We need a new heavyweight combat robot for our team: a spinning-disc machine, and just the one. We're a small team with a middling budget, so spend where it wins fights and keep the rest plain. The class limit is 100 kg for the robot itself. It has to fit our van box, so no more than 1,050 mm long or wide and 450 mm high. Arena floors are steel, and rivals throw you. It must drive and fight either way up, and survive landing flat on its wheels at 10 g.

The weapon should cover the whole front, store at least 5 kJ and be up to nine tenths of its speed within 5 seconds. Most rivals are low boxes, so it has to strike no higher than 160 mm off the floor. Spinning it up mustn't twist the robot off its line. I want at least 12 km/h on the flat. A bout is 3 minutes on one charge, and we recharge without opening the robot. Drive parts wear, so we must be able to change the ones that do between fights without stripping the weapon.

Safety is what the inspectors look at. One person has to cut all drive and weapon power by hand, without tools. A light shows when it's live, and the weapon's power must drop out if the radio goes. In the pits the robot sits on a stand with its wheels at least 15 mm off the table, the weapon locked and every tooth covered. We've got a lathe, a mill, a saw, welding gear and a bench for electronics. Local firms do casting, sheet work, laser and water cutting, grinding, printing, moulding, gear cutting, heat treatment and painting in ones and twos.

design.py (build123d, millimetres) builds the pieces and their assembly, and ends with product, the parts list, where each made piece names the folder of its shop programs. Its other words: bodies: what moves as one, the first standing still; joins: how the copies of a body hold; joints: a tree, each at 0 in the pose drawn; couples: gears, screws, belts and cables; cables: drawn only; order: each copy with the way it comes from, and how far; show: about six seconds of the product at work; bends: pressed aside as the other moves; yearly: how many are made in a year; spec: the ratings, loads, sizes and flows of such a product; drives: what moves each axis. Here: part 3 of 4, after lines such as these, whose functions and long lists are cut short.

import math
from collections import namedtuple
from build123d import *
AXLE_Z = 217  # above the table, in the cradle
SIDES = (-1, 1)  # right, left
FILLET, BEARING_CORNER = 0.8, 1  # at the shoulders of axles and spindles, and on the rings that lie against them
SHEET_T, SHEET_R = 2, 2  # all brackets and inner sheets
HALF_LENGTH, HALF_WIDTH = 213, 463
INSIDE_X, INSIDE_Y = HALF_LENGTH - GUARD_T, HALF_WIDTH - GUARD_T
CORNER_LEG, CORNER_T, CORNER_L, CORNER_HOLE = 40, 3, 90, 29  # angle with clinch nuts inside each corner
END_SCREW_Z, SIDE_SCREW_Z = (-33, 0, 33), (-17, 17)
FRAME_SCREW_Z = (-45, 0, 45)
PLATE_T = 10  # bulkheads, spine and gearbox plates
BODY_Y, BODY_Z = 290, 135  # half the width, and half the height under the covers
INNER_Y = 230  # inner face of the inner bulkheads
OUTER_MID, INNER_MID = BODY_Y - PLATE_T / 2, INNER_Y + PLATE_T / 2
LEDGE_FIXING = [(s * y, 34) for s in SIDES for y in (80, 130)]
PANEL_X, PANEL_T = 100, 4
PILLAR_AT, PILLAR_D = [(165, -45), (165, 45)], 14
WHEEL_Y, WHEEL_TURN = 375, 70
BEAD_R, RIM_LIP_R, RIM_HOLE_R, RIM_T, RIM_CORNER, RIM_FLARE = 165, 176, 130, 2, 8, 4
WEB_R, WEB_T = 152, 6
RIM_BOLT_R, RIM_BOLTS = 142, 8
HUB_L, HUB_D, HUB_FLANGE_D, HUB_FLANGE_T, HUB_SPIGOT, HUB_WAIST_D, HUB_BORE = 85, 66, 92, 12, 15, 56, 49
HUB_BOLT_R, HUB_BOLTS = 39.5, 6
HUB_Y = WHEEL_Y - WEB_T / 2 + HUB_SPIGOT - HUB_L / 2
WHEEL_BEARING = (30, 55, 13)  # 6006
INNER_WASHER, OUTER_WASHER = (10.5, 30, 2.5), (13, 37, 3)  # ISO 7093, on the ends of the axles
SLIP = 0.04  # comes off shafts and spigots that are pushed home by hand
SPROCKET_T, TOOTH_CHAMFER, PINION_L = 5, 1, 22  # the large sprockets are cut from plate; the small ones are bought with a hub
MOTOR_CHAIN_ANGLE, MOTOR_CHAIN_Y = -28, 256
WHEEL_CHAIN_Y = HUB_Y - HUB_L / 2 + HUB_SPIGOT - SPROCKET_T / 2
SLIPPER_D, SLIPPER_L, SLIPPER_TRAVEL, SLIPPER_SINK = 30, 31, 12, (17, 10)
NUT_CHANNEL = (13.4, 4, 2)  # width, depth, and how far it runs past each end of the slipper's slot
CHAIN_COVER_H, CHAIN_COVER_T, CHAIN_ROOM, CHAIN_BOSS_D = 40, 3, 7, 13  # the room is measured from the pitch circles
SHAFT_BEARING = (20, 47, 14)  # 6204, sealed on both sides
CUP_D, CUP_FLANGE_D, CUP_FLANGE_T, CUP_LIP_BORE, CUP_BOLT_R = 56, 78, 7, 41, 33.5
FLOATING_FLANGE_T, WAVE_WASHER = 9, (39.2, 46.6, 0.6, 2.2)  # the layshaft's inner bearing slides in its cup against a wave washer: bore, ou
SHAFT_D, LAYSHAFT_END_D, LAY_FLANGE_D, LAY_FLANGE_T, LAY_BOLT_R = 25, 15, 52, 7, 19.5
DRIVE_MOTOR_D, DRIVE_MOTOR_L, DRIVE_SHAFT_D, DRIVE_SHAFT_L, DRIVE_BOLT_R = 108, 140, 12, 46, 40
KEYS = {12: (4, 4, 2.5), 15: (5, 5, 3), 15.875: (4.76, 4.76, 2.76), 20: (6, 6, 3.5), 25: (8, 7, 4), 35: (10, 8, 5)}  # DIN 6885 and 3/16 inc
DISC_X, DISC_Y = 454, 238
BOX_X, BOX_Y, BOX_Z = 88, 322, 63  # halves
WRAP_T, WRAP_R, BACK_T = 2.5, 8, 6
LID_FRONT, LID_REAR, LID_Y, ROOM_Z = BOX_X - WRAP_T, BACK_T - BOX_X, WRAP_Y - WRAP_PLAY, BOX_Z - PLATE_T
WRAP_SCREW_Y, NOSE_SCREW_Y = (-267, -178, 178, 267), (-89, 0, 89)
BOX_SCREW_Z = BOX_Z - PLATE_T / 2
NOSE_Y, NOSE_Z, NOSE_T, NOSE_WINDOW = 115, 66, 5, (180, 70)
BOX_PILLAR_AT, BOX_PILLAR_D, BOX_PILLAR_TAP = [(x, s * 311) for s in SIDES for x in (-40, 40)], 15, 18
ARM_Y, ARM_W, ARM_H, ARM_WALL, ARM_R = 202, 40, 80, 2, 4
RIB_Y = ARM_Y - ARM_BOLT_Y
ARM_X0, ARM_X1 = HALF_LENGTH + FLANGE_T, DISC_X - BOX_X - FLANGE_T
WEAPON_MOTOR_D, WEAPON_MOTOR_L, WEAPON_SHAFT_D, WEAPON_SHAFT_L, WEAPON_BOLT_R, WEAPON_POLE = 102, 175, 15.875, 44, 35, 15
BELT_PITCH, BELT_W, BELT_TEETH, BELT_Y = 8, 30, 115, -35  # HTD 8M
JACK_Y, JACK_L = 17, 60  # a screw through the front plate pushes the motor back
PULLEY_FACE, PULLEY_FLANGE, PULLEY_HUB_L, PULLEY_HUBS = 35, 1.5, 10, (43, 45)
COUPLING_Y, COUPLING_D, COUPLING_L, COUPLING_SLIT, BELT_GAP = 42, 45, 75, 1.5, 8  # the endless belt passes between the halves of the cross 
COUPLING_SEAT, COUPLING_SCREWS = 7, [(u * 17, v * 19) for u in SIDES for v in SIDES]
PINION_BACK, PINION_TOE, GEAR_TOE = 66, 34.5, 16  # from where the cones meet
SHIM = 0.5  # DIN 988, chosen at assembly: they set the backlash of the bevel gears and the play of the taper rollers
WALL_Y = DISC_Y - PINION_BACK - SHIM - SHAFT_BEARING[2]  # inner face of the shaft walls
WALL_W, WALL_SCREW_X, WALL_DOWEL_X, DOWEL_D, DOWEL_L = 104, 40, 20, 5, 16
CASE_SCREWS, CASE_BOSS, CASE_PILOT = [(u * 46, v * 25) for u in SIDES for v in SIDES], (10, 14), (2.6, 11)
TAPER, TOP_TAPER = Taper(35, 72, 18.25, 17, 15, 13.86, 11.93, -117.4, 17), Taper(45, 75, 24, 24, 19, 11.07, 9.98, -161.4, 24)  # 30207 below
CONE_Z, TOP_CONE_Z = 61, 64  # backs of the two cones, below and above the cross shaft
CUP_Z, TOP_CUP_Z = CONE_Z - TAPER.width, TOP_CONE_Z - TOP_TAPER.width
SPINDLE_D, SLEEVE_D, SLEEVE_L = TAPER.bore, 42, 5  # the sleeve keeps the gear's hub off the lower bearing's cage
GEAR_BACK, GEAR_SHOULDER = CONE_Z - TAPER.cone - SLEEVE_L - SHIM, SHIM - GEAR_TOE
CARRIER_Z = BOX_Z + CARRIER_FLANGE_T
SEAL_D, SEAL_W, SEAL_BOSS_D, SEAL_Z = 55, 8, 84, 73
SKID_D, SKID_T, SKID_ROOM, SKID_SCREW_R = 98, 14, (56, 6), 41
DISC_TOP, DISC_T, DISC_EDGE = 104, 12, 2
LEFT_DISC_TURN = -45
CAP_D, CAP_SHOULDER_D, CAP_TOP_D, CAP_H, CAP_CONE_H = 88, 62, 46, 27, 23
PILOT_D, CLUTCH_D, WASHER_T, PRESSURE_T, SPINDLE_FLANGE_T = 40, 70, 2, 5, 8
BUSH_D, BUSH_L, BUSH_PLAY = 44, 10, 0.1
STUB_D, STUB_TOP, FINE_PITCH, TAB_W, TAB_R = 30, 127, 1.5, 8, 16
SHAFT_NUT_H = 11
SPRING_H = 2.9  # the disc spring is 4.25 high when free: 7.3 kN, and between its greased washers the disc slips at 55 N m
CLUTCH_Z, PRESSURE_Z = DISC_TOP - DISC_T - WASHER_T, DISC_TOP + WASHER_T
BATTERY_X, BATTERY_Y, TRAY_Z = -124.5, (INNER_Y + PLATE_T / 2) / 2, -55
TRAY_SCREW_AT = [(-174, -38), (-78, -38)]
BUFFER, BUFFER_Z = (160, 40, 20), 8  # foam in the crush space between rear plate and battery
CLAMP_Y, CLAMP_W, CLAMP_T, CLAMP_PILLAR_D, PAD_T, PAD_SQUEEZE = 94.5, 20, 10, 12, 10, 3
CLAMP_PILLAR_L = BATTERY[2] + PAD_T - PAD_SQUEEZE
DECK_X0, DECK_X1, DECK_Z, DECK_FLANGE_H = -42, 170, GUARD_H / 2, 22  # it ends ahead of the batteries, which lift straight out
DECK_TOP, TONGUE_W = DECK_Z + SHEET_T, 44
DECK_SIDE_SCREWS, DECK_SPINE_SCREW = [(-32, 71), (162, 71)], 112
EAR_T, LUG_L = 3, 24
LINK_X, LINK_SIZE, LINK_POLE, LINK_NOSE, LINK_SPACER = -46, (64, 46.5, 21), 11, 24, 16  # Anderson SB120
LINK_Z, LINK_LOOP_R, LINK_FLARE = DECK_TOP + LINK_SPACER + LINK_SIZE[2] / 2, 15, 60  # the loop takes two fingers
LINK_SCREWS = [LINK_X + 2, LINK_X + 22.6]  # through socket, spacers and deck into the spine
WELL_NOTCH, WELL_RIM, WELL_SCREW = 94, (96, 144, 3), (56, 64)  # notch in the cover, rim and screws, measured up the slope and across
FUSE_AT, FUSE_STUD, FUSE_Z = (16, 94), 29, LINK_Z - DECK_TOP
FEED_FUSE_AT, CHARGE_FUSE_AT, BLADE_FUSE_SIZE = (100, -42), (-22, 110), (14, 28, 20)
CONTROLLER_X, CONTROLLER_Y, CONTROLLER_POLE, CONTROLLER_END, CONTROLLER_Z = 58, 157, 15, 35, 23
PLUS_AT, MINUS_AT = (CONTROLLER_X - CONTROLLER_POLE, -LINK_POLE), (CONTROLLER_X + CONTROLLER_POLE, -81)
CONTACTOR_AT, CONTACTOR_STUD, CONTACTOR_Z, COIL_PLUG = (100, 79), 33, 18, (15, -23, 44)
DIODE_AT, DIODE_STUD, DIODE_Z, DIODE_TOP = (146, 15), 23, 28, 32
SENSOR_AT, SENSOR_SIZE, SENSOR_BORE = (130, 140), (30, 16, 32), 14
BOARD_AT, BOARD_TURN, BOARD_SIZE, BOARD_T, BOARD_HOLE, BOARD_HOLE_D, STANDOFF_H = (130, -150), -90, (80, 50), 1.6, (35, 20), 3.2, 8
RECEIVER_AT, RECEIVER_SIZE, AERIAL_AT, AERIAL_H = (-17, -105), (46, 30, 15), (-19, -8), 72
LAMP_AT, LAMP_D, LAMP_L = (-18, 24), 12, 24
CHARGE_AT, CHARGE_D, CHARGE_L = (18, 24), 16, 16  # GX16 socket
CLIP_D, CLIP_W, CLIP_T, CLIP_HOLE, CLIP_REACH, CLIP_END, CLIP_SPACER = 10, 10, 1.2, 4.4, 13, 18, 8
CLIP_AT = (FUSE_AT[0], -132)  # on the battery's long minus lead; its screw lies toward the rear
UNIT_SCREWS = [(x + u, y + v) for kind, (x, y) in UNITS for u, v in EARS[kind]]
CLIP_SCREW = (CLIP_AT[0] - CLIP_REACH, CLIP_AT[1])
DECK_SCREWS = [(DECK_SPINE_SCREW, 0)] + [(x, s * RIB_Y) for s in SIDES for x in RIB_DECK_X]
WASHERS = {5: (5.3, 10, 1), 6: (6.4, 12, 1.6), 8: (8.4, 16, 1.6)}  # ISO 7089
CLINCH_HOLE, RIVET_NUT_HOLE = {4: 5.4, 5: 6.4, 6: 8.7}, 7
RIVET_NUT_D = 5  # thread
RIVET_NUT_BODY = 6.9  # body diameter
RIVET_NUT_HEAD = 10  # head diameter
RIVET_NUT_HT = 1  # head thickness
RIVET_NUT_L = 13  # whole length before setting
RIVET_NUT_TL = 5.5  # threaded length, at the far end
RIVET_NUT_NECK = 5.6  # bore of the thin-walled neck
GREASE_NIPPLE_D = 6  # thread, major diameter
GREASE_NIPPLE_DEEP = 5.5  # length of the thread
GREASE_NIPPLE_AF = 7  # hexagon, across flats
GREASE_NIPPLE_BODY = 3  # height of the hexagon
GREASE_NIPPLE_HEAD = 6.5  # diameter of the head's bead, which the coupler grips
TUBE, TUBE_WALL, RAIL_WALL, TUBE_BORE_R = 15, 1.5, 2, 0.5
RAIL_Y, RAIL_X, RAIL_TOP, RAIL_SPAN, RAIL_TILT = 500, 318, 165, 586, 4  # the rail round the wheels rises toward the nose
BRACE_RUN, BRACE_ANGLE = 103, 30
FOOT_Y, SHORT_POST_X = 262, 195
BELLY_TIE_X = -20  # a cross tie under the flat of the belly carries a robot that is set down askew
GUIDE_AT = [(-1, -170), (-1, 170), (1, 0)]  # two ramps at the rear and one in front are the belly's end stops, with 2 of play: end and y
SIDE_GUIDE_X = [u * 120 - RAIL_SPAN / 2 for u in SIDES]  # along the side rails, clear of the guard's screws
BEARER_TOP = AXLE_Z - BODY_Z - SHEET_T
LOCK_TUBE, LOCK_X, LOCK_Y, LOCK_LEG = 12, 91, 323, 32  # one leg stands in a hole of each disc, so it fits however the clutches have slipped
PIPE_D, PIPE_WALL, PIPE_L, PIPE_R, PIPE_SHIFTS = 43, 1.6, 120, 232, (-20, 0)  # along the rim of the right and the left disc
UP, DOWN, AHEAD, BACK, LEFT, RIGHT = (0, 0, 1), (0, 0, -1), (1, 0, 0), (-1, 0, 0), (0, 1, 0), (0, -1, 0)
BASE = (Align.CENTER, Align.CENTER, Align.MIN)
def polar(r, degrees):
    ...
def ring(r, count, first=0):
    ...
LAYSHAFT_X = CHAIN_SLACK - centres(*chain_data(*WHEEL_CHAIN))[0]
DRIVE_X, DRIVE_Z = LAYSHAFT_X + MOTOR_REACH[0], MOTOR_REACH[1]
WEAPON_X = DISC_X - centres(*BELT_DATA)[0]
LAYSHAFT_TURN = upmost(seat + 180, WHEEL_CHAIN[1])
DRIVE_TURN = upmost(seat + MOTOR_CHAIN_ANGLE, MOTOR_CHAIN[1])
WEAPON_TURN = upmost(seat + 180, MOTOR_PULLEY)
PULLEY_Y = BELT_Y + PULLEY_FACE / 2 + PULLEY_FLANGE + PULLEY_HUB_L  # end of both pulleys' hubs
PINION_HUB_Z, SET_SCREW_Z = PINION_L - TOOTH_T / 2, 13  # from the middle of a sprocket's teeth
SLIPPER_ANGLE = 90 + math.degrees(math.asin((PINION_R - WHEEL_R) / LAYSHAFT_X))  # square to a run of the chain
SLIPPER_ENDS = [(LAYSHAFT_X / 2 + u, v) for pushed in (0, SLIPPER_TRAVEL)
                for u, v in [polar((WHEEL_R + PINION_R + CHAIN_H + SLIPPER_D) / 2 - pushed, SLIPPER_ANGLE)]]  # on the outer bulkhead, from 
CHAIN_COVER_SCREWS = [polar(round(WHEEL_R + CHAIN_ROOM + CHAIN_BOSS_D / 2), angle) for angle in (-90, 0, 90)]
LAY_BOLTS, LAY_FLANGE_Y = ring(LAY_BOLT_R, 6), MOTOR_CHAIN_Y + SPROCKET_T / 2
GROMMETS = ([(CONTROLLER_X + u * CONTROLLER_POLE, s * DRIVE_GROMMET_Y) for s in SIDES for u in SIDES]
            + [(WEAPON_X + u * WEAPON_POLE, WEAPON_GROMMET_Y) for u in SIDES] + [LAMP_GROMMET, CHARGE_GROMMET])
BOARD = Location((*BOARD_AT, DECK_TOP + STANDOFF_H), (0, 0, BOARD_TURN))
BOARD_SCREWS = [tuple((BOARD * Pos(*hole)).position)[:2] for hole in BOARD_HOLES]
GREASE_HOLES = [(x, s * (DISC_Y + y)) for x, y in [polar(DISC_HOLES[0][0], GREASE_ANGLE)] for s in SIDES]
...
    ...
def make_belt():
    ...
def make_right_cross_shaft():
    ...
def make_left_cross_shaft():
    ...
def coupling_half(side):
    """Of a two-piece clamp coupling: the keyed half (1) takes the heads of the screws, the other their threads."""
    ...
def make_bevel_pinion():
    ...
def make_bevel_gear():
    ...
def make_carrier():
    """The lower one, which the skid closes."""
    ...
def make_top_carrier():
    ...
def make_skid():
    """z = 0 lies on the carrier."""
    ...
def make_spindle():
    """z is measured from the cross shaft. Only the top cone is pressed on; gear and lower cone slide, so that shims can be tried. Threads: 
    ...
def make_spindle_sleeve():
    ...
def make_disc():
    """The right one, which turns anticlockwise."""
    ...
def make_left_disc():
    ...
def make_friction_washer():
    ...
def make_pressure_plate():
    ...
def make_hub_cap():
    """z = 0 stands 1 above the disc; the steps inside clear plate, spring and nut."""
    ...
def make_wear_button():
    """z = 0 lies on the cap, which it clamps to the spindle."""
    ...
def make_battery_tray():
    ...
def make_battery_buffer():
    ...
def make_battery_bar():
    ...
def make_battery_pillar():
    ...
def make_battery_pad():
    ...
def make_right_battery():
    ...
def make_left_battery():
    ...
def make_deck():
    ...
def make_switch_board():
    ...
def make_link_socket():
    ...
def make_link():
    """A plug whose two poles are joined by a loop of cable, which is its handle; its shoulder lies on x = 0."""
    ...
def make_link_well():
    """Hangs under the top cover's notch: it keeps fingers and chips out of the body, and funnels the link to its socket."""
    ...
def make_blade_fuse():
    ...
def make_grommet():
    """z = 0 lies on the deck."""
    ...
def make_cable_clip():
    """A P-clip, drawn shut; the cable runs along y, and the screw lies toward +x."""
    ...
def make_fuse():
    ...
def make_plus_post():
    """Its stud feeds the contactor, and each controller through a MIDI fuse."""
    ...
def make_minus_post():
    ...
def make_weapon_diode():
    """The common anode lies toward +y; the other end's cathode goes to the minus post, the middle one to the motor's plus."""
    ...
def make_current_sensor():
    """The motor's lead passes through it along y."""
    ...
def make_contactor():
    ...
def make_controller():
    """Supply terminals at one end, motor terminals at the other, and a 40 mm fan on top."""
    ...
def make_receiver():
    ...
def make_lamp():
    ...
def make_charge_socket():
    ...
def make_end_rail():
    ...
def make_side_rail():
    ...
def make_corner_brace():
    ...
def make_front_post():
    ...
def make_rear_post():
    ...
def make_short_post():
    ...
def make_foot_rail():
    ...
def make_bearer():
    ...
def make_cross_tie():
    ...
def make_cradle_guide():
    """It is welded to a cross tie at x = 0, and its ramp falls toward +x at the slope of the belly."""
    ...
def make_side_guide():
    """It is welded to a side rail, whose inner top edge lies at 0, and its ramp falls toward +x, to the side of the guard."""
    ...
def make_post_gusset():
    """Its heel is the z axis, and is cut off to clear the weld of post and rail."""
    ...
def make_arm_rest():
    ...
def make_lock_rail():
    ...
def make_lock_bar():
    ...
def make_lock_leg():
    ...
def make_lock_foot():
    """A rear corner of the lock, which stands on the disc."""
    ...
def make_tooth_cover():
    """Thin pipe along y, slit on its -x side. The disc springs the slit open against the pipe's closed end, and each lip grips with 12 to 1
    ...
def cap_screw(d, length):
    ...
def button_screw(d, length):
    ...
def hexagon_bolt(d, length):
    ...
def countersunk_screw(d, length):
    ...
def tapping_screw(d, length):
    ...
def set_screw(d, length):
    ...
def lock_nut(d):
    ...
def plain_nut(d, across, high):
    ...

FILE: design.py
def shaft_nut(d, across, high):
    with BuildPart() as nut:  # GUK, with a nylon insert
        step(across, 0, high)
        chamfer(rims(nut, (across, high)), 1.5)
        with PolarLocations(across / 2, 4):
            Box(4, 5, 3 * high, mode=Mode.SUBTRACT)
        Hole(d / 2)
    return nut.part


def clinch_nut(d):
    across, high = {4: (7.9, 2), 5: (8.7, 2), 6: (11, 4)}[d]
    with BuildPart() as nut:
        step(across, 0, high)
        step(CLINCH_HOLE[d], 0, -0.9)
        Hole(d / 2)
    return nut.part


def make_rivet_nut():
    with BuildPart() as nut:
        Cylinder(RIVET_NUT_HEAD / 2, RIVET_NUT_HT, align=(Align.CENTER, Align.CENTER, Align.MIN))
        Cylinder(RIVET_NUT_BODY / 2, RIVET_NUT_L - RIVET_NUT_HT, align=(Align.CENTER, Align.CENTER, Align.MAX))
        chamfer(nut.faces().sort_by(Axis.Z)[0].edges(), 0.4)
        with Locations((0, 0, (RIVET_NUT_HT - RIVET_NUT_L) / 2 - 0.3)):
            with PolarLocations(RIVET_NUT_BODY / 2, 24):  # straight knurl
                Box(0.3, 0.06 * RIVET_NUT_BODY, RIVET_NUT_L - RIVET_NUT_HT - 0.6, mode=Mode.SUBTRACT)
        Cylinder(RIVET_NUT_D / 2, 3 * RIVET_NUT_L, mode=Mode.SUBTRACT)
        with Locations((0, 0, RIVET_NUT_HT - RIVET_NUT_L + RIVET_NUT_TL)):  # the neck that folds
            Cylinder(RIVET_NUT_NECK / 2, RIVET_NUT_L, align=(Align.CENTER, Align.CENTER, Align.MIN), mode=Mode.SUBTRACT)
    return nut.part


def washer(bore, d, t):
    with BuildPart() as part:
        step(d, 0, t)
        Hole(bore / 2)
    return part.part


def make_wave_washer():
    bore, od, t, high = WAVE_WASHER
    edges = [Edge.make_spline([(*polar(d / 2, angle), (high - t) / 2 * (1 + polar(1, 3 * angle)[0])) for angle in range(0, 360, 10)], periodic=True) for d in (bore, od)]
    with BuildPart() as part:
        extrude(Face.make_surface_from_curves(*edges), amount=t, dir=UP)
    return part.part


def make_grease_nipple():
    with BuildPart() as nipple:  # DIN 71412 A
        step(GREASE_NIPPLE_D, 0, -GREASE_NIPPLE_DEEP)
        chamfer(nipple.edges().group_by(Axis.Z)[0], 0.6)
        with BuildSketch():
            RegularPolygon(GREASE_NIPPLE_AF / 2, 6, major_radius=False, rotation=30)
        extrude(amount=GREASE_NIPPLE_BODY)
        with BuildSketch(Plane((0, 0, GREASE_NIPPLE_BODY), x_dir=AHEAD, z_dir=RIGHT)):
            Polygon((0, 0), (3, 0), (2.45, 1.4), (2.45, 2.8), (GREASE_NIPPLE_HEAD / 2, 3.8), (GREASE_NIPPLE_HEAD / 2, 4.9), (1.6, 7.5), (0, 7.5), align=None)
        revolve(axis=Axis.Z)
        with Locations((0, 0, GREASE_NIPPLE_BODY + 7.5)):
            Cylinder(1, 1, mode=Mode.SUBTRACT)
            with Locations((0, 0, -0.9)):
                Sphere(0.9)  # the ball that closes it
        step(2.5, GREASE_NIPPLE_BODY, -GREASE_NIPPLE_DEEP, Mode.SUBTRACT)
    return nipple.part


def key(d, _, length):
    with BuildPart() as part:
        with BuildSketch():
            SlotOverall(length, KEYS[d][0])
        extrude(amount=KEYS[d][1])
    return part.part


def dowel(d, length):
    with BuildPart() as pin:
        step(d, 0, length)
        chamfer(pin.edges().filter_by(GeomType.CIRCLE), d / 10)
    return pin.part


def bearing_ring(size, inner):
    bore, od, width = size
    race, ball = bore + 0.32 * (od - bore), 0.29 * (od - bore)
    with BuildPart() as part:
        step(race if inner else od, 0, width)
        Hole(bore / 2 if inner else race / 2 + 0.05)
        chamfer(rims(part, *[(bore if inner else od, z) for z in (0, width)]), BEARING_CORNER)
        with Locations((0, 0, width / 2)):
            Torus((bore + od) / 4, ball / 2 if inner else ball / 2 - 0.05, mode=Mode.SUBTRACT if inner else Mode.ADD)
    return part.part


def taper_cup(size):
    r = [0.04 + (z - size.apex) * math.tan(math.radians(size.angle)) for z in (0, size.cup)]
    with BuildPart() as cup:
        step(size.od, 0, size.cup)
        fillet(rims(cup, (size.od, 0)), BEARING_CORNER)
        Cone(*r, size.cup, align=BASE, mode=Mode.SUBTRACT)
    return cup.part


def taper_cone(size):
    lean, half, roller = math.radians(size.lean), math.radians(size.angle - size.lean), 0.68 * size.cone
    front, low, high = [size.width - share * size.cone for share in (1, 0.87, 0.19)]
    r_low, r_high = [(z - size.apex) * math.tan(lean - half) + 0.2 for z in (low, high)]
    reach = ((low + high) / 2 - size.apex) / math.cos(lean)
    with BuildPart() as cone:
        with BuildSketch(Plane.XZ):
            Polygon((size.bore / 2, front), (r_low + 1, front), (r_low + 1, low), (r_low, low), (r_high, high), (r_high + 3, high), (r_high + 3, size.width), (size.bore / 2, size.width), align=None)
        revolve(axis=Axis.Z)
        fillet(rims(cone, (size.bore, size.width)), BEARING_CORNER)
        with Locations(*[Rot(0, 0, 360 * k / size.rollers) * Pos(0, 0, size.apex) * Rot(0, size.lean, 0) * Pos(0, 0, reach) for k in range(size.rollers)]):
            Cone((reach - roller / 2) * math.tan(half), (reach + roller / 2) * math.tan(half), roller)
    return cone.part


def make_seal():
    """The air side lies on z = 0."""
    r, wall = SEAL_D / 2, TOP_TAPER.od / 2
    with BuildPart() as seal:
        with BuildSketch(Plane.XZ):
            Polygon((r + 1.5, 0), (wall, 0), (wall, SEAL_W - 0.8), (wall - 0.8, SEAL_W), (wall - 3, SEAL_W), (wall - 3, 2.2), (r + 2.5, 2.2), (r + 3, SEAL_W - 1.5), (r + 1, SEAL_W - 1.5), (r, 0.68 * SEAL_W), (r + 1.5, 2.2), align=None)
        revolve(axis=Axis.Z)
    return seal.part


def make_disc_spring():
    od, bore, t = 63, 31, 2.5  # DIN 2093 B 63
    with BuildPart() as spring:
        with BuildSketch(Plane.XZ):
            Polygon((od / 2, 0), (od / 2, t), (bore / 2, SPRING_H), (bore / 2, SPRING_H - t), align=None)
        revolve(axis=Axis.Z)
    return spring.part


# ---------------------------------------------------------------- where the copies stand
def at(x, y, z, way=UP, turn=0):
    """A place, measured from the middle of the axle. The piece's z points along way, and its x lies at the angle turn: from +x toward +z if way runs across the robot."""
    c, s = polar(1, turn)
    x_dir = (c, 0, s) if way[1] else (0, c, s) if abs(way[0]) == 1 else (c, s, 0) if abs(way[2]) == 1 else LEFT
    return Plane((x, y, AXLE_Z + z), x_dir=x_dir, z_dir=way).location


def across(x, y, z, turn=0, way=1):
    """The right and the left copy, with z outward, or inward if way is -1."""
    return [at(x, s * y, z, (0, s * way, 0), turn) for s in SIDES]


def on(parents, *places):
    return [parent * place for parent in parents for place in places]


def heads(points, z, way=UP):
    return [Pos(x, y, z) * Rot(0, 0 if way == UP else 180, 0) for x, y in points]


def lying(screws, t):
    """Screws on a sheet of thickness t."""
    return [at(*point, way) * Pos(0, 0, t) for point, way in screws]


def keyed(d, z, _):
    return Plane((d / 2 - KEYS[d][2], 0, z), x_dir=UP, z_dir=AHEAD).location


def on_shaft(d, z, length):
    """A set screw in a hub, its tip on the shaft."""
    return facing((0, d / 2 + length, z), LEFT)


def strut(start, way, side):
    """A tube that runs from start along way, with its y toward side."""
    return Plane(start, x_dir=way, z_dir=Vector(way).cross(Vector(side))).location


FLIP = Rot(180, 0, 0)
MIDDLE = at(0, 0, 0)
LEDGES = [MIDDLE, MIDDLE * FLIP]
WHEELS, HUBS = across(0, WHEEL_Y, 0, WHEEL_TURN), across(0, HUB_Y, 0, WHEEL_TURN)
LAYSHAFTS = across(LAYSHAFT_X, 0, 0, LAYSHAFT_TURN)
DRIVE_MOTORS = [at(DRIVE_X, s * INNER_Y, DRIVE_Z, (0, s, 0), 90 + 90 * s) for s in SIDES]
DRIVE_ROTORS = across(DRIVE_X, INNER_Y, DRIVE_Z, DRIVE_TURN)
INNER_CUPS, OUTER_CUPS = across(LAYSHAFT_X, INNER_Y + PLATE_T, 0, way=-1), across(LAYSHAFT_X, BODY_Y - PLATE_T, 0)
WALLS = across(DISC_X, WALL_Y, 0)
WEAPON_MOTOR, WEAPON_ROTOR = at(WEAPON_X, PLATE_T / 2, 0, RIGHT), at(WEAPON_X, PLATE_T / 2, 0, RIGHT, WEAPON_TURN)
PULLEYS = [at(WEAPON_X, PULLEY_Y, 0, RIGHT, WEAPON_TURN), at(DISC_X, PULLEY_Y, 0, RIGHT)]
CROSS_SHAFT, COUPLING = at(DISC_X, 0, 0, LEFT), at(DISC_X, COUPLING_Y, 0, LEFT)
OUTER_BULKHEADS, CHAIN_COVERS = across(0, BODY_Y, 0, way=-1), across(0, BODY_Y, 0)
SLIPPERS = on(OUTER_BULKHEADS, Pos(*SLIPPER_ENDS[0]) * Rot(0, 0, SLIPPER_ANGLE) * FLIP)
LAY_PINIONS, MOTOR_SPROCKETS = on(LAYSHAFTS, Pos(0, 0, WHEEL_CHAIN_Y) * FLIP), across(DRIVE_X, MOTOR_CHAIN_Y, DRIVE_Z, DRIVE_TURN)
SPINDLES = [at(DISC_X, s * DISC_Y, 0, UP, 90) for s in SIDES]
TOPS, BOTTOMS = [[at(DISC_X, s * DISC_Y, 0, way) for s in SIDES] for way in (UP, DOWN)]
DISCS = [at(DISC_X, s * DISC_Y, DISC_TOP - DISC_T / 2, UP, turn) for s, turn in zip(SIDES, (0, LEFT_DISC_TURN))]
BOX = at(DISC_X, 0, 0)
LIDS = [BOX, BOX * FLIP]
GEARBOX_BACK = at(DISC_X + LID_REAR, 0, 0, BACK)
NECKS = [at((ARM_X0 + ARM_X1) / 2, 0, up * (ARM_H / 2 + RIVET_NUT_HT), (0, 0, up)) for up in (1, -1)]
LOCK = at(DISC_X, 0, DISC_TOP + LOCK_TUBE / 2)
CLAMP_Z = TRAY_Z + SHEET_T + CLAMP_PILLAR_L
CORNERS = [(u, s) for s in SIDES for u in SIDES]
CORNER_ANGLES = [Plane((u * INSIDE_X, s * INSIDE_Y, AXLE_Z), x_dir=(-u, 0, 0), z_dir=(0, 0, u * s)).location for u, s in CORNERS]
BATTERY_PILLARS = [at(BATTERY_X, s * BATTERY_Y + u * CLAMP_Y, CLAMP_Z - CLAMP_PILLAR_L / 2) for u, s in CORNERS]

PLACES = {
    "Front plate": [at(INSIDE_X, 0, 0, AHEAD)],
    "Rear plate": [at(-HALF_LENGTH, 0, 0, AHEAD)],
    "Side plate": across(0, INSIDE_Y, 0),
    "Corner angle": CORNER_ANGLES,
    "Corner nut": on(CORNER_ANGLES, *[facing(point, way) for point, way in CORNER_SCREWS]),
    "Side plate screw": [at(u * (INSIDE_X - CORNER_HOLE), s * HALF_WIDTH, z, (0, s, 0)) for u, s in CORNERS for z in SIDE_SCREW_Z],
    "Corner screw": [at(u * HALF_LENGTH, s * (INSIDE_Y - CORNER_HOLE), z, (u, 0, 0)) for u, s in CORNERS for z in END_SCREW_Z],
    "Spine": [at(0, PLATE_T / 2, 0, RIGHT)],
    "Spine screw": [at(HALF_LENGTH, 0, z, AHEAD) for z in FRAME_SCREW_Z],
    "Inner bulkhead": [at(0, s * INNER_MID + PLATE_T / 2, 0, RIGHT) for s in SIDES],
    "Outer bulkhead": OUTER_BULKHEADS,
    "Motor rib": [at(0, s * RIB_Y + PLATE_T / 2, 0, RIGHT) for s in SIDES],
    "Rear plate screw": [at(-HALF_LENGTH, y, z, BACK) for y in (-INNER_MID, 0, INNER_MID) for z in FRAME_SCREW_Z],
    "Outer bulkhead screw": [at(-HALF_LENGTH, s * OUTER_MID, z, BACK) for s in SIDES for z in FRAME_SCREW_Z],
    "Bulkhead pillar": [at(x, s * (INNER_Y + PLATE_T), z, (0, s, 0)) for s in SIDES for x, z in PILLAR_AT],
    "Bulkhead bolt": [at(x, s * BODY_Y, z, (0, s, 0)) for s in SIDES for x, z in PILLAR_AT],
    "Top cover": [MIDDLE],
    "Bottom cover": [MIDDLE * FLIP],
    "Top panel": [at(0, 0, BODY_Z + SHEET_T)],
    "Cover ledge": LEDGES,
    "Ledge nut": on(LEDGES, *[facing(point, way) * FLIP * Pos(0, 0, SHEET_T) for point, way in LEDGE_NUTS]),
    "Ledge screw": on(LEDGES, *[facing((HALF_LENGTH, y, z), AHEAD) for y, z in LEDGE_FIXING]),
    "Top cover screw": lying(on_bulkheads(slope_screws, 1), SHEET_T),
    "Cover edge screw": on(LEDGES, *[facing(point, way) * Pos(0, 0, SHEET_T) for point, way in LEDGE_SCREWS]),
    "Panel screw": lying(on_bulkheads(roof_screws, 1), SHEET_T + PANEL_T),
    "Bottom cover screw": lying(on_bulkheads(slope_screws, -1) + on_bulkheads(roof_screws, -1) + on_ribs(-1), SHEET_T),

    "Tyre": WHEELS,
    "Wheel web": on(WHEELS, Pos(0, 0, -WEB_T / 2)),
    "Rim half": on(WHEELS, Pos(0, 0, WEB_T / 2), FLIP * Pos(0, 0, WEB_T / 2)),
    "Rim bolt": on(WHEELS, *heads(ring(RIM_BOLT_R, RIM_BOLTS, 22.5), WEB_T / 2 + RIM_T)),
    "Rim nut": on(WHEELS, *heads(ring(RIM_BOLT_R, RIM_BOLTS, 22.5), -WEB_T / 2 - RIM_T, DOWN)),
    "Wheel hub": HUBS,
    "Web screw": on(WHEELS, *heads(ring(HUB_BOLT_R, HUB_BOLTS), WEB_T / 2)),
    "Wheel sprocket": across(0, WHEEL_CHAIN_Y, 0, WHEEL_TURN),
    "Sprocket screw": on(across(0, WHEEL_CHAIN_Y, 0, WHEEL_TURN), *heads(ring(HUB_BOLT_R, HUB_BOLTS), -SPROCKET_T / 2, DOWN)),
    "Wheel bearing": on(HUBS, *[turn * Pos(0, 0, HUB_L / 2 - WHEEL_BEARING[2]) for turn in (Pos(), FLIP)]),
    "Wheel spacer": on(HUBS, Pos(0, 0, WHEEL_BEARING[2] - HUB_L / 2)),
    "Axle": across(0, 0, 0),
    "Axle spacer": across(0, INNER_Y + PLATE_T, 0),
    "Inner axle washer": across(0, INNER_Y, 0, way=-1),
    "Inner axle screw": across(0, INNER_Y - INNER_WASHER[2], 0, way=-1),
    "Outer axle washer": across(0, HUB_Y + HUB_L / 2, 0),
    "Outer axle screw": across(0, HUB_Y + HUB_L / 2 + OUTER_WASHER[2], 0),
    "Wheel chain": [at(0, s * WHEEL_CHAIN_Y, 0, RIGHT, 180) for s in SIDES],
    "Motor chain": [at(LAYSHAFT_X, s * MOTOR_CHAIN_Y, 0, RIGHT, MOTOR_CHAIN_ANGLE) for s in SIDES],
    "Layshaft": LAYSHAFTS,
    "Layshaft sprocket": on(LAYSHAFTS, Pos(0, 0, MOTOR_CHAIN_Y)),
    "Layshaft screw": on(LAYSHAFTS, *heads(LAY_BOLTS, LAY_FLANGE_Y - SPROCKET_T, DOWN)),
    "Layshaft pinion": LAY_PINIONS,
    "Layshaft key": on(LAYSHAFTS, keyed(*LAY_KEY)),
    "Layshaft set screw": on(LAY_PINIONS, on_shaft(LAYSHAFT_END_D - SLIP / 2, SET_SCREW_Z, 6)),
    "Chain slipper": SLIPPERS,
    "Slipper washer": on(SLIPPERS, Pos(0, 0, SLIPPER_L - SLIPPER_SINK[1])),
    "Slipper screw": on(SLIPPERS, Pos(0, 0, SLIPPER_L - SLIPPER_SINK[1] + WASHERS[8][2])),
    "Slipper nut": on(SLIPPERS, Pos(0, 0, NUT_CHANNEL[1] - PLATE_T) * FLIP),
    "Chain cover": CHAIN_COVERS,
    "Chain cover washer": on(CHAIN_COVERS, *heads(CHAIN_COVER_SCREWS, CHAIN_COVER_H)),
    "Chain cover screw": on(CHAIN_COVERS, *heads(CHAIN_COVER_SCREWS, CHAIN_COVER_H + WASHERS[5][2])),
    "Bearing cup": OUTER_CUPS + WALLS,
    "Cup screw": on(OUTER_CUPS + WALLS, *heads(CUP_BOLTS, PLATE_T + CUP_FLANGE_T)),
    "Floating cup": INNER_CUPS,
    "Floating cup screw": on(INNER_CUPS, *heads(CUP_BOLTS, PLATE_T + FLOATING_FLANGE_T)),
    "Wave washer": on(INNER_CUPS, Pos(0, 0, SHAFT_BEARING[2])),
    "Shaft bearing": OUTER_CUPS + WALLS + INNER_CUPS,
    "Drive motor": DRIVE_MOTORS,
    "Drive rotor": DRIVE_ROTORS,
    "Drive motor washer": on(DRIVE_MOTORS, *heads(DRIVE_BOLTS, PLATE_T)),
    "Drive motor screw": on(DRIVE_MOTORS, *heads(DRIVE_BOLTS, PLATE_T + WASHERS[6][2])),
    "Motor sprocket": MOTOR_SPROCKETS,
    "Drive key": on(DRIVE_ROTORS, keyed(*DRIVE_KEY)),
    "Drive set screw": on(MOTOR_SPROCKETS, on_shaft(DRIVE_SHAFT_D, SET_SCREW_Z, 4)),

    "Arm": [at((ARM_X0 + ARM_X1) / 2, s * ARM_Y, 0) for s in SIDES],
    "Arm flange": [at(x, s * ARM_Y, 0, way) for s in SIDES for x, way in ((ARM_X0, BACK), (ARM_X1, AHEAD))],
    "Arm screw": [at(ARM_X0, s * ARM_Y + y, z, AHEAD) for s in SIDES for y, z in ARM_BOLTS],
    "Gearbox bolt": [at(ARM_X1, s * ARM_Y + y, z, BACK) for s in SIDES for y, z in ARM_BOLTS],
    "Gearbox nut": [at(DISC_X + LID_REAR, s * ARM_Y + y, z, AHEAD) for s in SIDES for y, z in ARM_BOLTS],
    "Neck cover": NECKS,
    "Neck nut": on(NECKS, *heads(NECK_SCREWS, -RIVET_NUT_HT)),
    "Neck screw": on(NECKS, *heads(NECK_SCREWS, SHEET_T)),

    "Gearbox back": [GEARBOX_BACK],
    "Back screw": on([GEARBOX_BACK], *heads(BACK_SCREWS, BACK_T)),
    "Gearbox plate": on(LIDS, Pos(0, 0, BOX_Z) * FLIP),
    "Shaft wall": WALLS,
    "Wall screw": on(LIDS, *heads([(u * WALL_SCREW_X, s * (WALL_Y + PLATE_T / 2)) for u, s in CORNERS], BOX_Z)),
    "Wall dowel": on(LIDS, *heads([(u * WALL_DOWEL_X, s * (WALL_Y + PLATE_T / 2)) for u, s in CORNERS], ROOM_Z - DOWEL_L / 2)),
    "Gear case": [at(DISC_X, s * DISC_Y, 0, UP, 90 - 90 * s) for s in SIDES],
    "Case screw": on(WALLS, *heads(CASE_SCREWS, 0, DOWN)),
    "Grease nipple": on(LIDS[:1], *heads(GREASE_HOLES, BOX_Z)),
    "Drain plug": on(LIDS[1:], *heads(GREASE_HOLES, BOX_Z)),
    "Gearbox pillar": on([BOX], *heads(BOX_PILLAR_AT, 0)),
    "Pillar screw": on(LIDS, *heads(BOX_PILLAR_AT, BOX_Z)),
    "Gearbox wrap": [BOX],
    "Wrap screw": [at(DISC_X + BOX_X, y, up * BOX_SCREW_Z, AHEAD) for y in WRAP_SCREW_Y for up in SIDES],
    "Nose plate": [at(DISC_X + BOX_X, 0, 0, AHEAD)],
    "Nose screw": [at(DISC_X + BOX_X + NOSE_T, y, up * BOX_SCREW_Z, AHEAD) for y in NOSE_SCREW_Y for up in SIDES],
    "Weapon motor": [WEAPON_MOTOR],
    "Weapon rotor": [WEAPON_ROTOR],
    "Weapon motor washer": on([WEAPON_MOTOR], *heads(WEAPON_BOLTS, PLATE_T)),
    "Weapon motor screw": on([WEAPON_MOTOR], *heads(WEAPON_BOLTS, PLATE_T + WASHERS[8][2])),
    "Jack screw": [at(WEAPON_X + WEAPON_MOTOR_D / 2 + JACK_L, JACK_Y, 0, AHEAD)],
    "Jack nut": [at(HALF_LENGTH, JACK_Y, 0, AHEAD), at(INSIDE_X, JACK_Y, 0, BACK)],
    "Weapon key": [WEAPON_ROTOR * keyed(*WEAPON_KEY)],
    "Motor pulley": PULLEYS[:1],
    "Shaft pulley": PULLEYS[1:],
    "Pulley set screw": [place * on_shaft(d, PULLEY_HUB_L / 2, 10) for place, d in zip(PULLEYS, (WEAPON_SHAFT_D, SHAFT_D))],
    "Belt": [at(DISC_X, BELT_Y, 0, RIGHT, 180)],
    "Right cross shaft": [CROSS_SHAFT],
    "Left cross shaft": [CROSS_SHAFT],
    "Coupling": [COUPLING],
    "Coupling back": [COUPLING],
    "Coupling screw": on([COUPLING], *[facing((COUPLING_SEAT, y, z), AHEAD) for y, z in COUPLING_SCREWS]),
    "Coupling key": on([CROSS_SHAFT], *[keyed(*k) for k in COUPLING_KEYS]),
    "Pulley key": [CROSS_SHAFT * keyed(*PULLEY_KEY)],
    "Pinion key": on([CROSS_SHAFT], *[keyed(*k) for k in PINION_KEYS]),
    "Pinion shim": across(DISC_X, WALL_Y + SHAFT_BEARING[2], 0),
    "Bevel pinion": across(DISC_X, DISC_Y, 0, way=-1),
    "Pinion washer": across(DISC_X, DISC_Y - PINION_TOE, 0),
    "Pinion screw": across(DISC_X, DISC_Y - PINION_TOE + 2, 0),
    "Carrier": BOTTOMS,
    "Top carrier": TOPS,
    "Carrier screw": on(TOPS + BOTTOMS, *heads(CARRIER_BOLTS, CARRIER_Z)),
    "Taper cup": on(BOTTOMS, Pos(0, 0, CUP_Z)),
    "Top cup": on(TOPS, Pos(0, 0, TOP_CUP_Z)),
    "Seal": on(TOPS, Pos(0, 0, SEAL_Z) * FLIP),
    "Skid": on(BOTTOMS, Pos(0, 0, CARRIER_Z)),
    "Skid screw": on(BOTTOMS, *heads(SKID_SCREWS, CARRIER_Z + SKID_T)),
    "Spindle": SPINDLES,
    "Spindle sleeve": on(SPINDLES, Pos(0, 0, TAPER.cone - CONE_Z)),
    "Gear shim": on(SPINDLES, Pos(0, 0, -GEAR_TOE), Pos(0, 0, -GEAR_BACK - SHIM)),
    "Gear key": on(SPINDLES, keyed(*GEAR_KEY)),
    "Bevel gear": on(SPINDLES, FLIP),
    "Bearing nut": on(BOTTOMS, Pos(0, 0, CONE_Z)),
    "Disc": DISCS[:1],
    "Left disc": DISCS[1:],
    "Disc bush": on(DISCS, Pos(0, 0, -BUSH_L / 2)),
    "Friction washer": on(SPINDLES, Pos(0, 0, CLUTCH_Z), Pos(0, 0, DISC_TOP)),
    "Pressure plate": on(SPINDLES, Pos(0, 0, PRESSURE_Z)),
    "Disc spring": on(SPINDLES, Pos(0, 0, PRESSURE_Z + PRESSURE_T)),
    "Clutch nut": on(SPINDLES, Pos(0, 0, PRESSURE_Z + PRESSURE_T + SPRING_H)),
    "Hub cap": on(SPINDLES, Pos(0, 0, DISC_TOP + 1)),
    "Wear button": on(SPINDLES, Pos(0, 0, DISC_TOP + 1 + CAP_H)),

    "Battery tray": [at(0, s * BATTERY_Y, 0) for s in SIDES],
    "Tray screw": [at(x, s * (INNER_Y - SHEET_T), z, (0, -s, 0)) for s in SIDES for x, z in TRAY_SCREW_AT],
    "Tray bolt": [at(x, -PLATE_T / 2 - SHEET_T, z, RIGHT) for x, z in TRAY_SCREW_AT],
    "Tray nut": [at(x, PLATE_T / 2 + SHEET_T, z, LEFT) for x, z in TRAY_SCREW_AT],
    "Right battery": [at(BATTERY_X, -BATTERY_Y, TRAY_Z + SHEET_T)],
    "Left battery": [at(BATTERY_X, BATTERY_Y, TRAY_Z + SHEET_T)],
    "Battery buffer": [at(-INSIDE_X, s * BATTERY_Y, BUFFER_Z, AHEAD) for s in SIDES],
    "Battery pad": [at(BATTERY_X, s * BATTERY_Y, CLAMP_Z - PAD_T) for s in SIDES],
    "Battery bar": [at(BATTERY_X, s * BATTERY_Y, CLAMP_Z) for s in SIDES],
    "Battery pillar": BATTERY_PILLARS,
    "Battery foot screw": on(BATTERY_PILLARS, FLIP * Pos(0, 0, CLAMP_PILLAR_L / 2 + SHEET_T)),
    "Battery bar screw": on(BATTERY_PILLARS, Pos(0, 0, CLAMP_PILLAR_L / 2 + CLAMP_T)),
    "Deck": [MIDDLE],
    "Deck screw": [at(x, s * (INNER_Y - SHEET_T), z, (0, -s, 0)) for s in SIDES for x, z in DECK_SIDE_SCREWS] + [at(x, y, DECK_TOP) for x, y in DECK_SCREWS],
    "Grommet": [at(x, y, DECK_TOP) for x, y in GROMMETS],
    "Clip spacer": [at(*CLIP_SCREW, DECK_TOP)],
    "Cable clip": [at(*CLIP_AT, DECK_TOP + CLIP_SPACER, UP, 180)],
    "Clip screw": [at(*CLIP_SCREW, DECK_TOP + CLIP_SPACER + 2 * CLIP_T)],
    "Link spacer": [at(x, 0, DECK_TOP) for x in LINK_SCREWS],
    "Link socket": [at(LINK_X, 0, DECK_TOP + LINK_SPACER)],
    "Link screw": [at(x, 0, DECK_TOP + LINK_SPACER + LINK_SIZE[2]) for x in LINK_SCREWS],
    "Link": [at(LINK_X - LINK_SIZE[0] / 2, 0, LINK_Z)],
    "Link well": [MIDDLE],
    "Well screw": lying(WELL_SCREWS, SHEET_T),
    "Well nut": on(lying(WELL_SCREWS, -WELL_RIM[2]), FLIP),
    "Fuse": [at(*FUSE_AT, DECK_TOP)],
    "Feed fuse": [at(*FEED_FUSE_AT, DECK_TOP)],
    "Charge fuse": [at(*CHARGE_FUSE_AT, DECK_TOP)],
    "Plus post": [at(*PLUS_AT, DECK_TOP)],
    "Minus post": [at(*MINUS_AT, DECK_TOP)],
    "Contactor": [at(*CONTACTOR_AT, DECK_TOP)],
    "Weapon diode": [at(*DIODE_AT, DECK_TOP)],
    "Current sensor": [at(*SENSOR_AT, DECK_TOP)],
    "Speed controller": [at(CONTROLLER_X, s * CONTROLLER_Y, DECK_TOP) for s in SIDES],
    "Unit screw": [at(x, y, DECK_TOP + EAR_T) for x, y in UNIT_SCREWS],
    "Unit nut": [at(x, y, DECK_Z, DOWN) for x, y in UNIT_SCREWS + [CLIP_SCREW]],
    "Standoff": [at(x, y, DECK_TOP) for x, y in BOARD_SCREWS],
    "Standoff screw": [at(x, y, DECK_Z, DOWN) for x, y in BOARD_SCREWS],
    "Switch board": [MIDDLE * BOARD],
    "Board screw": [at(x, y, DECK_TOP + STANDOFF_H + BOARD_T) for x, y in BOARD_SCREWS],
    "Receiver": [at(*RECEIVER_AT, DECK_TOP)],
    "Lamp": [at(-HALF_LENGTH, *LAMP_AT, BACK)],
    "Lamp nut": [at(-INSIDE_X, *LAMP_AT, AHEAD)],
    "Charge socket": [at(-HALF_LENGTH, *CHARGE_AT, BACK)],
    "Charge socket nut": [at(-INSIDE_X, *CHARGE_AT, AHEAD)],

    "End rail": [RAILS * strut((0, -RAIL_Y, 0), LEFT, BACK), RAILS * strut((-RAIL_SPAN, -RAIL_Y, 0), LEFT, AHEAD)],
    "Side rail": [RAILS * strut((-RAIL_SPAN, s * RAIL_Y, 0), AHEAD, (0, -s, 0)) for s in SIDES],
    "Corner brace": [RAILS * strut((-RAIL_SPAN / 2 + u * (RAIL_SPAN / 2 - TUBE / 2 - BRACE_RUN), s * (RAIL_Y - TUBE / 2), 0), (u * dx, -s * dy, 0), (u * dy, s * dx, 0)) for dy, dx in [polar(1, BRACE_ANGLE)] for u, s in CORNERS],
    "Front post": [strut((POST_TOPS[0].X, s * FOOT_Y, TUBE), UP, AHEAD) for s in SIDES],
    "Rear post": [strut((POST_TOPS[1].X, s * FOOT_Y, TUBE), UP, AHEAD) for s in SIDES],
    "Short post": [strut((u * SHORT_POST_X, s * FOOT_Y, TUBE), UP, AHEAD) for u, s in CORNERS],
    "Foot rail": [Pos(POST_TOPS[1].X - TUBE / 2, s * FOOT_Y, TUBE / 2) for s in SIDES],
    "Bearer": [Pos(-SHORT_POST_X - TUBE / 2, s * FOOT_Y, BEARER_TOP - TUBE / 2) for s in SIDES],
    "Cross tie": [strut((x, TUBE / 2 - FOOT_Y, z - TUBE / 2), LEFT, BACK) for x, z in [(u * SHORT_POST_X, z) for z in (TUBE, BEARER_TOP) for u in SIDES] + [(BELLY_TIE_X, BEARER_TOP)]],
    "Cradle guide": [strut((u * (SHORT_POST_X - TUBE / 2), y, BEARER_TOP), (-u, 0, 0), UP) for u, y in GUIDE_AT],
    "Side guide": [RAILS * strut((x, s * (RAIL_Y - TUBE / 2), TUBE / 2), (0, -s, 0), UP) for s in SIDES for x in SIDE_GUIDE_X],
    "Post gusset": [RAILS * strut((0, s * (FOOT_Y + TUBE / 2), -TUBE / 2), (0, s, 0), DOWN) for s in SIDES],
    "Arm rest": [RAILS * Pos(0, s * ARM_Y, TUBE / 2) for s in SIDES],
    "Lock rail": [LOCK * strut((u * LOCK_X, LOCK_TUBE / 2 - LOCK_Y, 0), LEFT, BACK) for u in SIDES],
    "Lock bar": [LOCK * Pos(LOCK_TUBE / 2 - LOCK_X, s * LOCK_Y) for s in SIDES],
    "Lock leg": [LOCK * strut((LOCK_X, s * LOCK_Y, LOCK_TUBE / 2), DOWN, AHEAD) for s in SIDES],
    "Lock foot": [LOCK * strut((-LOCK_X, s * LOCK_Y, LOCK_TUBE / 2), DOWN, AHEAD) for s in SIDES],
    "Tooth cover": [disc * Rot(0, 0, turn) * Pos(PIPE_R, shift) * hand for disc, shift, hand in zip(DISCS, PIPE_SHIFTS, (Pos(), FLIP)) for turn in (0, 180)],
}
PLACES.update({
    "Wheel bearing inner ring": PLACES["Wheel bearing"], "Shaft bearing inner ring": PLACES["Shaft bearing"],
    "Taper cone": PLACES["Taper cup"], "Top cone": PLACES["Top cup"]})


def copies(name, piece):
    return [place * piece for place in PLACES[name]]


if __name__ == "__main__":
    assembly = Compound(children=[
        *copies("Front plate", make_front_plate()),  # Front plate
        *copies("Rear plate", make_rear_plate()),  # Rear plate
        *copies("Side plate", make_side_plate()),  # Side plate
        *copies("Corner angle", make_corner_angle()),  # Corner angle
        *copies("Corner nut", clinch_nut(6)),  # Corner nut
        *copies("Side plate screw", button_screw(6, 12)),  # Side plate screw
        *copies("Corner screw", button_screw(6, 12)),  # Corner screw
        *copies("Spine", make_spine()),  # Spine
        *copies("Spine screw", button_screw(6, 16)),  # Spine screw
        *copies("Inner bulkhead", make_inner_bulkhead()),  # Inner bulkhead
        *copies("Outer bulkhead", make_outer_bulkhead()),  # Outer bulkhead
        *copies("Motor rib", make_motor_rib()),  # Motor rib
        *copies("Rear plate screw", button_screw(6, 16)),  # Rear plate screw
        *copies("Outer bulkhead screw", button_screw(6, 16)),  # Outer bulkhead screw
        *copies("Bulkhead pillar", make_bulkhead_pillar()),  # Bulkhead pillar
        *copies("Bulkhead bolt", cap_screw(6, 60)),  # Bulkhead bolt
        *copies("Top cover", make_top_cover()),  # Top cover
        *copies("Bottom cover", make_bottom_cover()),  # Bottom cover
        *copies("Top panel", make_top_panel()),  # Top panel
        *copies("Cover ledge", make_cover_ledge()),  # Cover ledge
        *copies("Ledge nut", clinch_nut(5)),  # Ledge nut
        *copies("Ledge screw", button_screw(5, 10)),  # Ledge screw
        *copies("Top cover screw", button_screw(5, 12)),  # Top cover screw
        *copies("Cover edge screw", button_screw(5, 8)),  # Cover edge screw
        *copies("Panel screw", button_screw(5, 16)),  # Panel screw
        *copies("Bottom cover screw", button_screw(5, 12)),  # Bottom cover screw
        *copies("Tyre", make_tyre()),  # Tyre
        *copies("Wheel web", make_wheel_web()),  # Wheel web
        *copies("Rim half", make_rim_half()),  # Rim half
        *copies("Rim bolt", button_screw(6, 20)),  # Rim bolt
        *copies("Rim nut", lock_nut(6)),  # Rim nut
        *copies("Wheel hub", make_wheel_hub()),  # Wheel hub
        *copies("Web screw", cap_screw(6, 16)),  # Web screw
        *copies("Wheel sprocket", make_wheel_sprocket()),  # Wheel sprocket
        *copies("Sprocket screw", button_screw(6, 16)),  # Sprocket screw
        *copies("Wheel bearing", bearing_ring(WHEEL_BEARING, False)),  # Wheel bearing
        *copies("Wheel spacer", make_wheel_spacer()),  # Wheel spacer
        *copies("Axle", make_axle()),  # Axle
        *copies("Axle spacer", make_axle_spacer()),  # Axle spacer
        *copies("Inner axle washer", washer(*INNER_WASHER)),  # Inner axle washer
        *copies("Inner axle screw", cap_screw(10, 25)),  # Inner axle screw
        *copies("Outer axle washer", washer(*OUTER_WASHER)),  # Outer axle washer
        *copies("Outer axle screw", cap_screw(12, 25)),  # Outer axle screw
        *copies("Wheel chain", make_wheel_chain()),  # Wheel chain
        *copies("Motor chain", make_motor_chain()),  # Motor chain
        *copies("Layshaft", make_layshaft()),  # Layshaft
        *copies("Layshaft sprocket", make_layshaft_sprocket()),  # Layshaft sprocket
        *copies("Layshaft screw", button_screw(6, 12)),  # Layshaft screw
        *copies("Layshaft key", key(*LAY_KEY)),  # Layshaft key
        *copies("Layshaft set screw", set_screw(5, 6)),  # Layshaft set screw
        *copies("Layshaft pinion", make_layshaft_pinion()),  # Layshaft pinion
        *copies("Chain slipper", make_chain_slipper()),  # Chain slipper
        *copies("Slipper washer", washer(*WASHERS[8])),  # Slipper washer
        *copies("Slipper screw", cap_screw(8, 40)),  # Slipper screw
        *copies("Slipper nut", lock_nut(8)),  # Slipper nut
        *copies("Chain cover", make_chain_cover()),  # Chain cover
        *copies("Chain cover washer", washer(*WASHERS[5])),  # Chain cover washer
        *copies("Chain cover screw", cap_screw(5, 50)),  # Chain cover screw
        *copies("Bearing cup", make_bearing_cup()),  # Bearing cup
        *copies("Cup screw", button_screw(5, 16)),  # Cup screw
        *copies("Floating cup", make_floating_cup()),  # Floating cup
        *copies("Floating cup screw", button_screw(5, 20)),  # Floating cup screw
        *copies("Wave washer", make_wave_washer()),  # Wave washer
        *copies("Drive motor", make_drive_motor()),  # Drive motor
        *copies("Drive rotor", make_drive_rotor()),  # Drive rotor
        *copies("Drive motor washer", washer(*WASHERS[6])),  # Drive motor washer
        *copies("Drive motor screw", hexagon_bolt(6, 20)),  # Drive motor screw
        *copies("Motor sprocket", make_motor_sprocket()),  # Motor sprocket
        *copies("Drive key", key(*DRIVE_KEY)),  # Drive key
        *copies("Drive set screw", set_screw(4, 4)),  # Drive set screw
        *copies("Arm", make_arm()),  # Arm
        *copies("Arm flange", make_arm_flange()),  # Arm flange
        *copies("Arm screw", cap_screw(6, 25)),  # Arm screw
        *copies("Gearbox bolt", cap_screw(6, 20)),  # Gearbox bolt
        *copies("Gearbox nut", lock_nut(6)),  # Gearbox nut
        *copies("Neck cover", make_neck_cover()),  # Neck cover
        *copies("Neck nut", make_rivet_nut()),  # Neck nut
        *copies("Neck screw", button_screw(5, 16)),  # Neck screw
        *copies("Gearbox back", make_gearbox_back()),  # Gearbox back
        *copies("Back screw", countersunk_screw(5, 16)),  # Back screw
        *copies("Gearbox plate", make_gearbox_plate()),  # Gearbox plate
        *copies("Shaft wall", make_shaft_wall()),  # Shaft wall
        *copies("Wall screw", cap_screw(6, 20)),  # Wall screw
        *copies("Wall dowel", dowel(DOWEL_D, DOWEL_L)),  # Wall dowel
        *copies("Gear case", make_gear_case()),  # Gear case
        *copies("Case screw", tapping_screw(3.5, 19)),  # Case screw
        *copies("Grease nipple", make_grease_nipple()),  # Grease nipple
        *copies("Drain plug", button_screw(6, 10)),  # Drain plug
        *copies("Gearbox pillar", make_gearbox_pillar()),  # Gearbox pillar
        *copies("Pillar screw", cap_screw(8, 25)),  # Pillar screw
        *copies("Gearbox wrap", make_gearbox_wrap()),  # Gearbox wrap
        *copies("Wrap screw", button_screw(5, 12)),  # Wrap screw
        *copies("Nose plate", make_nose_plate()),  # Nose plate
        *copies("Nose screw", button_screw(5, 20)),  # Nose screw
        *copies("Weapon motor", make_weapon_motor()),  # Weapon motor
        *copies("Weapon rotor", make_weapon_rotor()),  # Weapon rotor
        *copies("Weapon motor washer", washer(*WASHERS[8])),  # Weapon motor washer
        *copies("Weapon motor screw", hexagon_bolt(8, 20)),  # Weapon motor screw
        *copies("Jack screw", hexagon_bolt(6, JACK_L)),  # Jack screw
        *copies("Jack nut", plain_nut(6, 10, 5.2)),  # Jack nut
        *copies("Weapon key", key(*WEAPON_KEY)),  # Weapon key
        *copies("Motor pulley", make_motor_pulley()),  # Motor pulley
        *copies("Shaft pulley", make_shaft_pulley()),  # Shaft pulley
        *copies("Pulley set screw", set_screw(5, 10)),  # Pulley set screw
        *copies("Belt", make_belt()),  # Belt
        *copies("Right cross shaft", make_right_cross_shaft()),  # Right cross shaft
        *copies("Left cross shaft", make_left_cross_shaft()),  # Left cross shaft
        *copies("Coupling", coupling_half(1)),  # Coupling
        *copies("Coupling back", coupling_half(-1)),  # Coupling back
        *copies("Coupling screw", cap_screw(6, 20)),  # Coupling screw
        *copies("Coupling key", key(*COUPLING_KEYS[0])),  # Coupling key
        *copies("Pulley key", key(*PULLEY_KEY)),  # Pulley key
        *copies("Pinion key", key(*PINION_KEYS[0])),  # Pinion key
        *copies("Pinion shim", washer(SHAFT_BEARING[0] + 0.1, 28, SHIM)),  # Pinion shim
        *copies("Bevel pinion", make_bevel_pinion()),  # Bevel pinion
        *copies("Pinion washer", washer(8.4, 24, 2)),  # Pinion washer
        *copies("Pinion screw", button_screw(8, 20)),  # Pinion screw
        *copies("Carrier", make_carrier()),  # Carrier
        *copies("Top carrier", make_top_carrier()),  # Top carrier
        *copies("Carrier screw", countersunk_screw(6, 16)),  # Carrier screw
        *copies("Taper cup", taper_cup(TAPER)),  # Taper cup
        *copies("Top cup", taper_cup(TOP_TAPER)),  # Top cup
        *copies("Seal", make_seal()),  # Seal
        *copies("Skid", make_skid()),  # Skid
        *copies("Skid screw", countersunk_screw(5, 25)),  # Skid screw
        *copies("Spindle", make_spindle()),  # Spindle
        *copies("Spindle sleeve", make_spindle_sleeve()),  # Spindle sleeve
        *copies("Gear shim", washer(SPINDLE_D + 0.1, 45, SHIM)),  # Gear shim
        *copies("Gear key", key(*GEAR_KEY)),  # Gear key
        *copies("Bevel gear", make_bevel_gear()),  # Bevel gear
        *copies("Bearing nut", shaft_nut(SPINDLE_D, 50, SHAFT_NUT_H)),  # Bearing nut
        *copies("Disc", make_disc()),  # Disc
        *copies("Left disc", make_left_disc()),  # Left disc
        *copies("Disc bush", spacer(BUSH_D, PILOT_D, BUSH_L)),  # Disc bush
        *copies("Friction washer", make_friction_washer()),  # Friction washer
        *copies("Pressure plate", make_pressure_plate()),  # Pressure plate
        *copies("Disc spring", make_disc_spring()),  # Disc spring
        *copies("Clutch nut", shaft_nut(STUB_D, 44, SHAFT_NUT_H)),  # Clutch nut
        *copies("Hub cap", make_hub_cap()),  # Hub cap
        *copies("Wear button", make_wear_button()),  # Wear button
        *copies("Battery tray", make_battery_tray()),  # Battery tray
        *copies("Tray screw", button_screw(5, 12)),  # Tray screw
        *copies("Tray bolt", button_screw(5, 25)),  # Tray bolt
        *copies("Tray nut", lock_nut(5)),  # Tray nut
        *copies("Right battery", make_right_battery()),  # Right battery
        *copies("Left battery", make_left_battery()),  # Left battery
        *copies("Battery buffer", make_battery_buffer()),  # Battery buffer
        *copies("Battery pad", make_battery_pad()),  # Battery pad
        *copies("Battery bar", make_battery_bar()),  # Battery bar
        *copies("Battery pillar", make_battery_pillar()),  # Battery pillar
        *copies("Battery foot screw", button_screw(6, 12)),  # Battery foot screw
        *copies("Battery bar screw", button_screw(6, 20)),  # Battery bar screw
        *copies("Deck", make_deck()),  # Deck
        *copies("Deck screw", button_screw(5, 12)),  # Deck screw
        *copies("Grommet", make_grommet()),  # Grommet
        *copies("Clip spacer", washer(4.3, 8, CLIP_SPACER)),  # Clip spacer
        *copies("Cable clip", make_cable_clip()),  # Cable clip
        *copies("Clip screw", button_screw(4, 16)),  # Clip screw
        *copies("Link spacer", washer(5.3, 10, LINK_SPACER)),  # Link spacer
        *copies("Link socket", make_link_socket()),  # Link socket
        *copies("Link screw", button_screw(5, 50)),  # Link screw
        *copies("Link", make_link()),  # Link
        *copies("Link well", make_link_well()),  # Link well
        *copies("Well screw", button_screw(4, 12)),  # Well screw
        *copies("Well nut", lock_nut(4)),  # Well nut
        *copies("Fuse", make_fuse()),  # Fuse
        *copies("Feed fuse", make_blade_fuse()),  # Feed fuse
        *copies("Charge fuse", make_blade_fuse()),  # Charge fuse
        *copies("Plus post", make_plus_post()),  # Plus post
        *copies("Minus post", make_minus_post()),  # Minus post
        *copies("Contactor", make_contactor()),  # Contactor
        *copies("Weapon diode", make_weapon_diode()),  # Weapon diode
        *copies("Current sensor", make_current_sensor()),  # Current sensor
        *copies("Speed controller", make_controller()),  # Speed controller
        *copies("Unit screw", button_screw(4, 8)),  # Unit screw
        *copies("Unit nut", clinch_nut(4)),  # Unit nut
        *copies("Standoff", plain_nut(3, 5.5, STANDOFF_H)),  # Standoff
        *copies("Standoff screw", button_screw(3, 5)),  # Standoff screw
        *copies("Switch board", make_switch_board()),  # Switch board
        *copies("Board screw", button_screw(3, 5)),  # Board screw
        *copies("Receiver", make_receiver()),  # Receiver
        *copies("Lamp", make_lamp()),  # Lamp
        *copies("Lamp nut", plain_nut(LAMP_D, 15, 2.5)),  # Lamp nut
        *copies("Charge socket", make_charge_socket()),  # Charge socket
        *copies("Charge socket nut", plain_nut(CHARGE_D, 19, 3)),  # Charge socket nut
        *copies("End rail", make_end_rail()),  # End rail
        *copies("Side rail", make_side_rail()),  # Side rail
        *copies("Corner brace", make_corner_brace()),  # Corner brace
        *copies("Front post", make_front_post()),  # Front post
        *copies("Rear post", make_rear_post()),  # Rear post
        *copies("Short post", make_short_post()),  # Short post
        *copies("Foot rail", make_foot_rail()),  # Foot rail
        *copies("Bearer", make_bearer()),  # Bearer
        *copies("Cross tie", make_cross_tie()),  # Cross tie
        *copies("Cradle guide", make_cradle_guide()),  # Cradle guide
        *copies("Side guide", make_side_guide()),  # Side guide
        *copies("Post gusset", make_post_gusset()),  # Post gusset
        *copies("Arm rest", make_arm_rest()),  # Arm rest
        *copies("Lock rail", make_lock_rail()),  # Lock rail
        *copies("Lock bar", make_lock_bar()),  # Lock bar
        *copies("Lock leg", make_lock_leg()),  # Lock leg
        *copies("Lock foot", make_lock_foot()),  # Lock foot
        *copies("Tooth cover", make_tooth_cover()),  # Tooth cover
        *copies("Wheel bearing inner ring", bearing_ring(WHEEL_BEARING, True)),  # Wheel bearing inner ring
        *copies("Shaft bearing", bearing_ring(SHAFT_BEARING, False)),  # Shaft bearing
        *copies("Shaft bearing inner ring", bearing_ring(SHAFT_BEARING, True)),  # Shaft bearing inner ring
        *copies("Taper cone", taper_cone(TAPER)),  # Taper cone
        *copies("Top cone", taper_cone(TOP_TAPER)),  # Top cone
    ])


# ---------------------------------------------------------------- product
AL, AL_SHEET, AL_HARD = "aluminium 6061-T6", "aluminium 5052-H32", "aluminium 7075-T6"
BRONZE = "phosphor bronze"
STEEL, ALLOY = "structural steel S355", "alloy steel 42CrMo4"  # the 42CrMo4 is bought hardened and tempered
YELLOW = "#e6b414 paint"
CRADLE = ["End rail", "Side rail", "Corner brace", "Front post", "Rear post", "Short post", "Foot rail", "Bearer", "Cross tie", "Cradle guide", "Side guide", "Post gusset"]
LOCK_TUBES = ["Lock rail", "Lock bar", "Lock leg", "Lock foot"]
MADE = [  # material, finish, pieces
    (AL, "aluminium", ["Front plate", "Rear plate", "Side plate", "Corner angle", "Spine", "Inner bulkhead", "Outer bulkhead", "Motor rib", "Bulkhead pillar", "Wheel hub", "Wheel spacer", "Axle spacer",
                       "Bearing cup", "Floating cup", "Gearbox back", "Gearbox plate", "Shaft wall", "Gearbox pillar", "Carrier", "Top carrier", "Spindle sleeve", "Hub cap", "Battery bar", "Battery pillar"]),
    (AL_HARD, "aluminium", ["Wheel sprocket", "Layshaft sprocket"]),
    (AL, "#26262a paint", ["Wheel web"]),
    (AL_SHEET, "#26262a paint", ["Rim half"]),
    (AL_SHEET, "aluminium", ["Top cover", "Bottom cover", "Cover ledge", "Neck cover", "Gearbox wrap", "Battery tray", "Deck"]),
    (STEEL, "light grey paint", ["Arm", "Arm flange"]),
    (AL, "#d02814 paint", ["Nose plate"]),
    (STEEL, YELLOW, CRADLE + LOCK_TUBES),
    (ALLOY, "steel", ["Axle", "Layshaft", "Right cross shaft", "Left cross shaft", "Spindle", "Pressure plate"]),
    (ALLOY, "blackened steel", ["Wear button"]),
    ("wear steel 450 HB", "steel", ["Disc", "Left disc"]),
    (BRONZE, "bronze", ["Friction washer"]),
    ("PC", "#232838 plastic", ["Top panel"]),
    ("HDPE", "black plastic", ["Skid"]),
    ("HDPE", "light grey plastic", ["Chain cover"]),
    ("acetal (POM)", "white plastic", ["Chain slipper"]),
    ("PA12", "black plastic", ["Link well", "Gear case"]),
    ("PVC", "#8c9098 plastic", ["Tooth cover"]),
    ("rubber", "black rubber", ["Arm rest"]),
    ("foam", "black foam", ["Battery pad", "Battery buffer"]),
    ("FR4", "green plastic", ["Switch board"]),
]
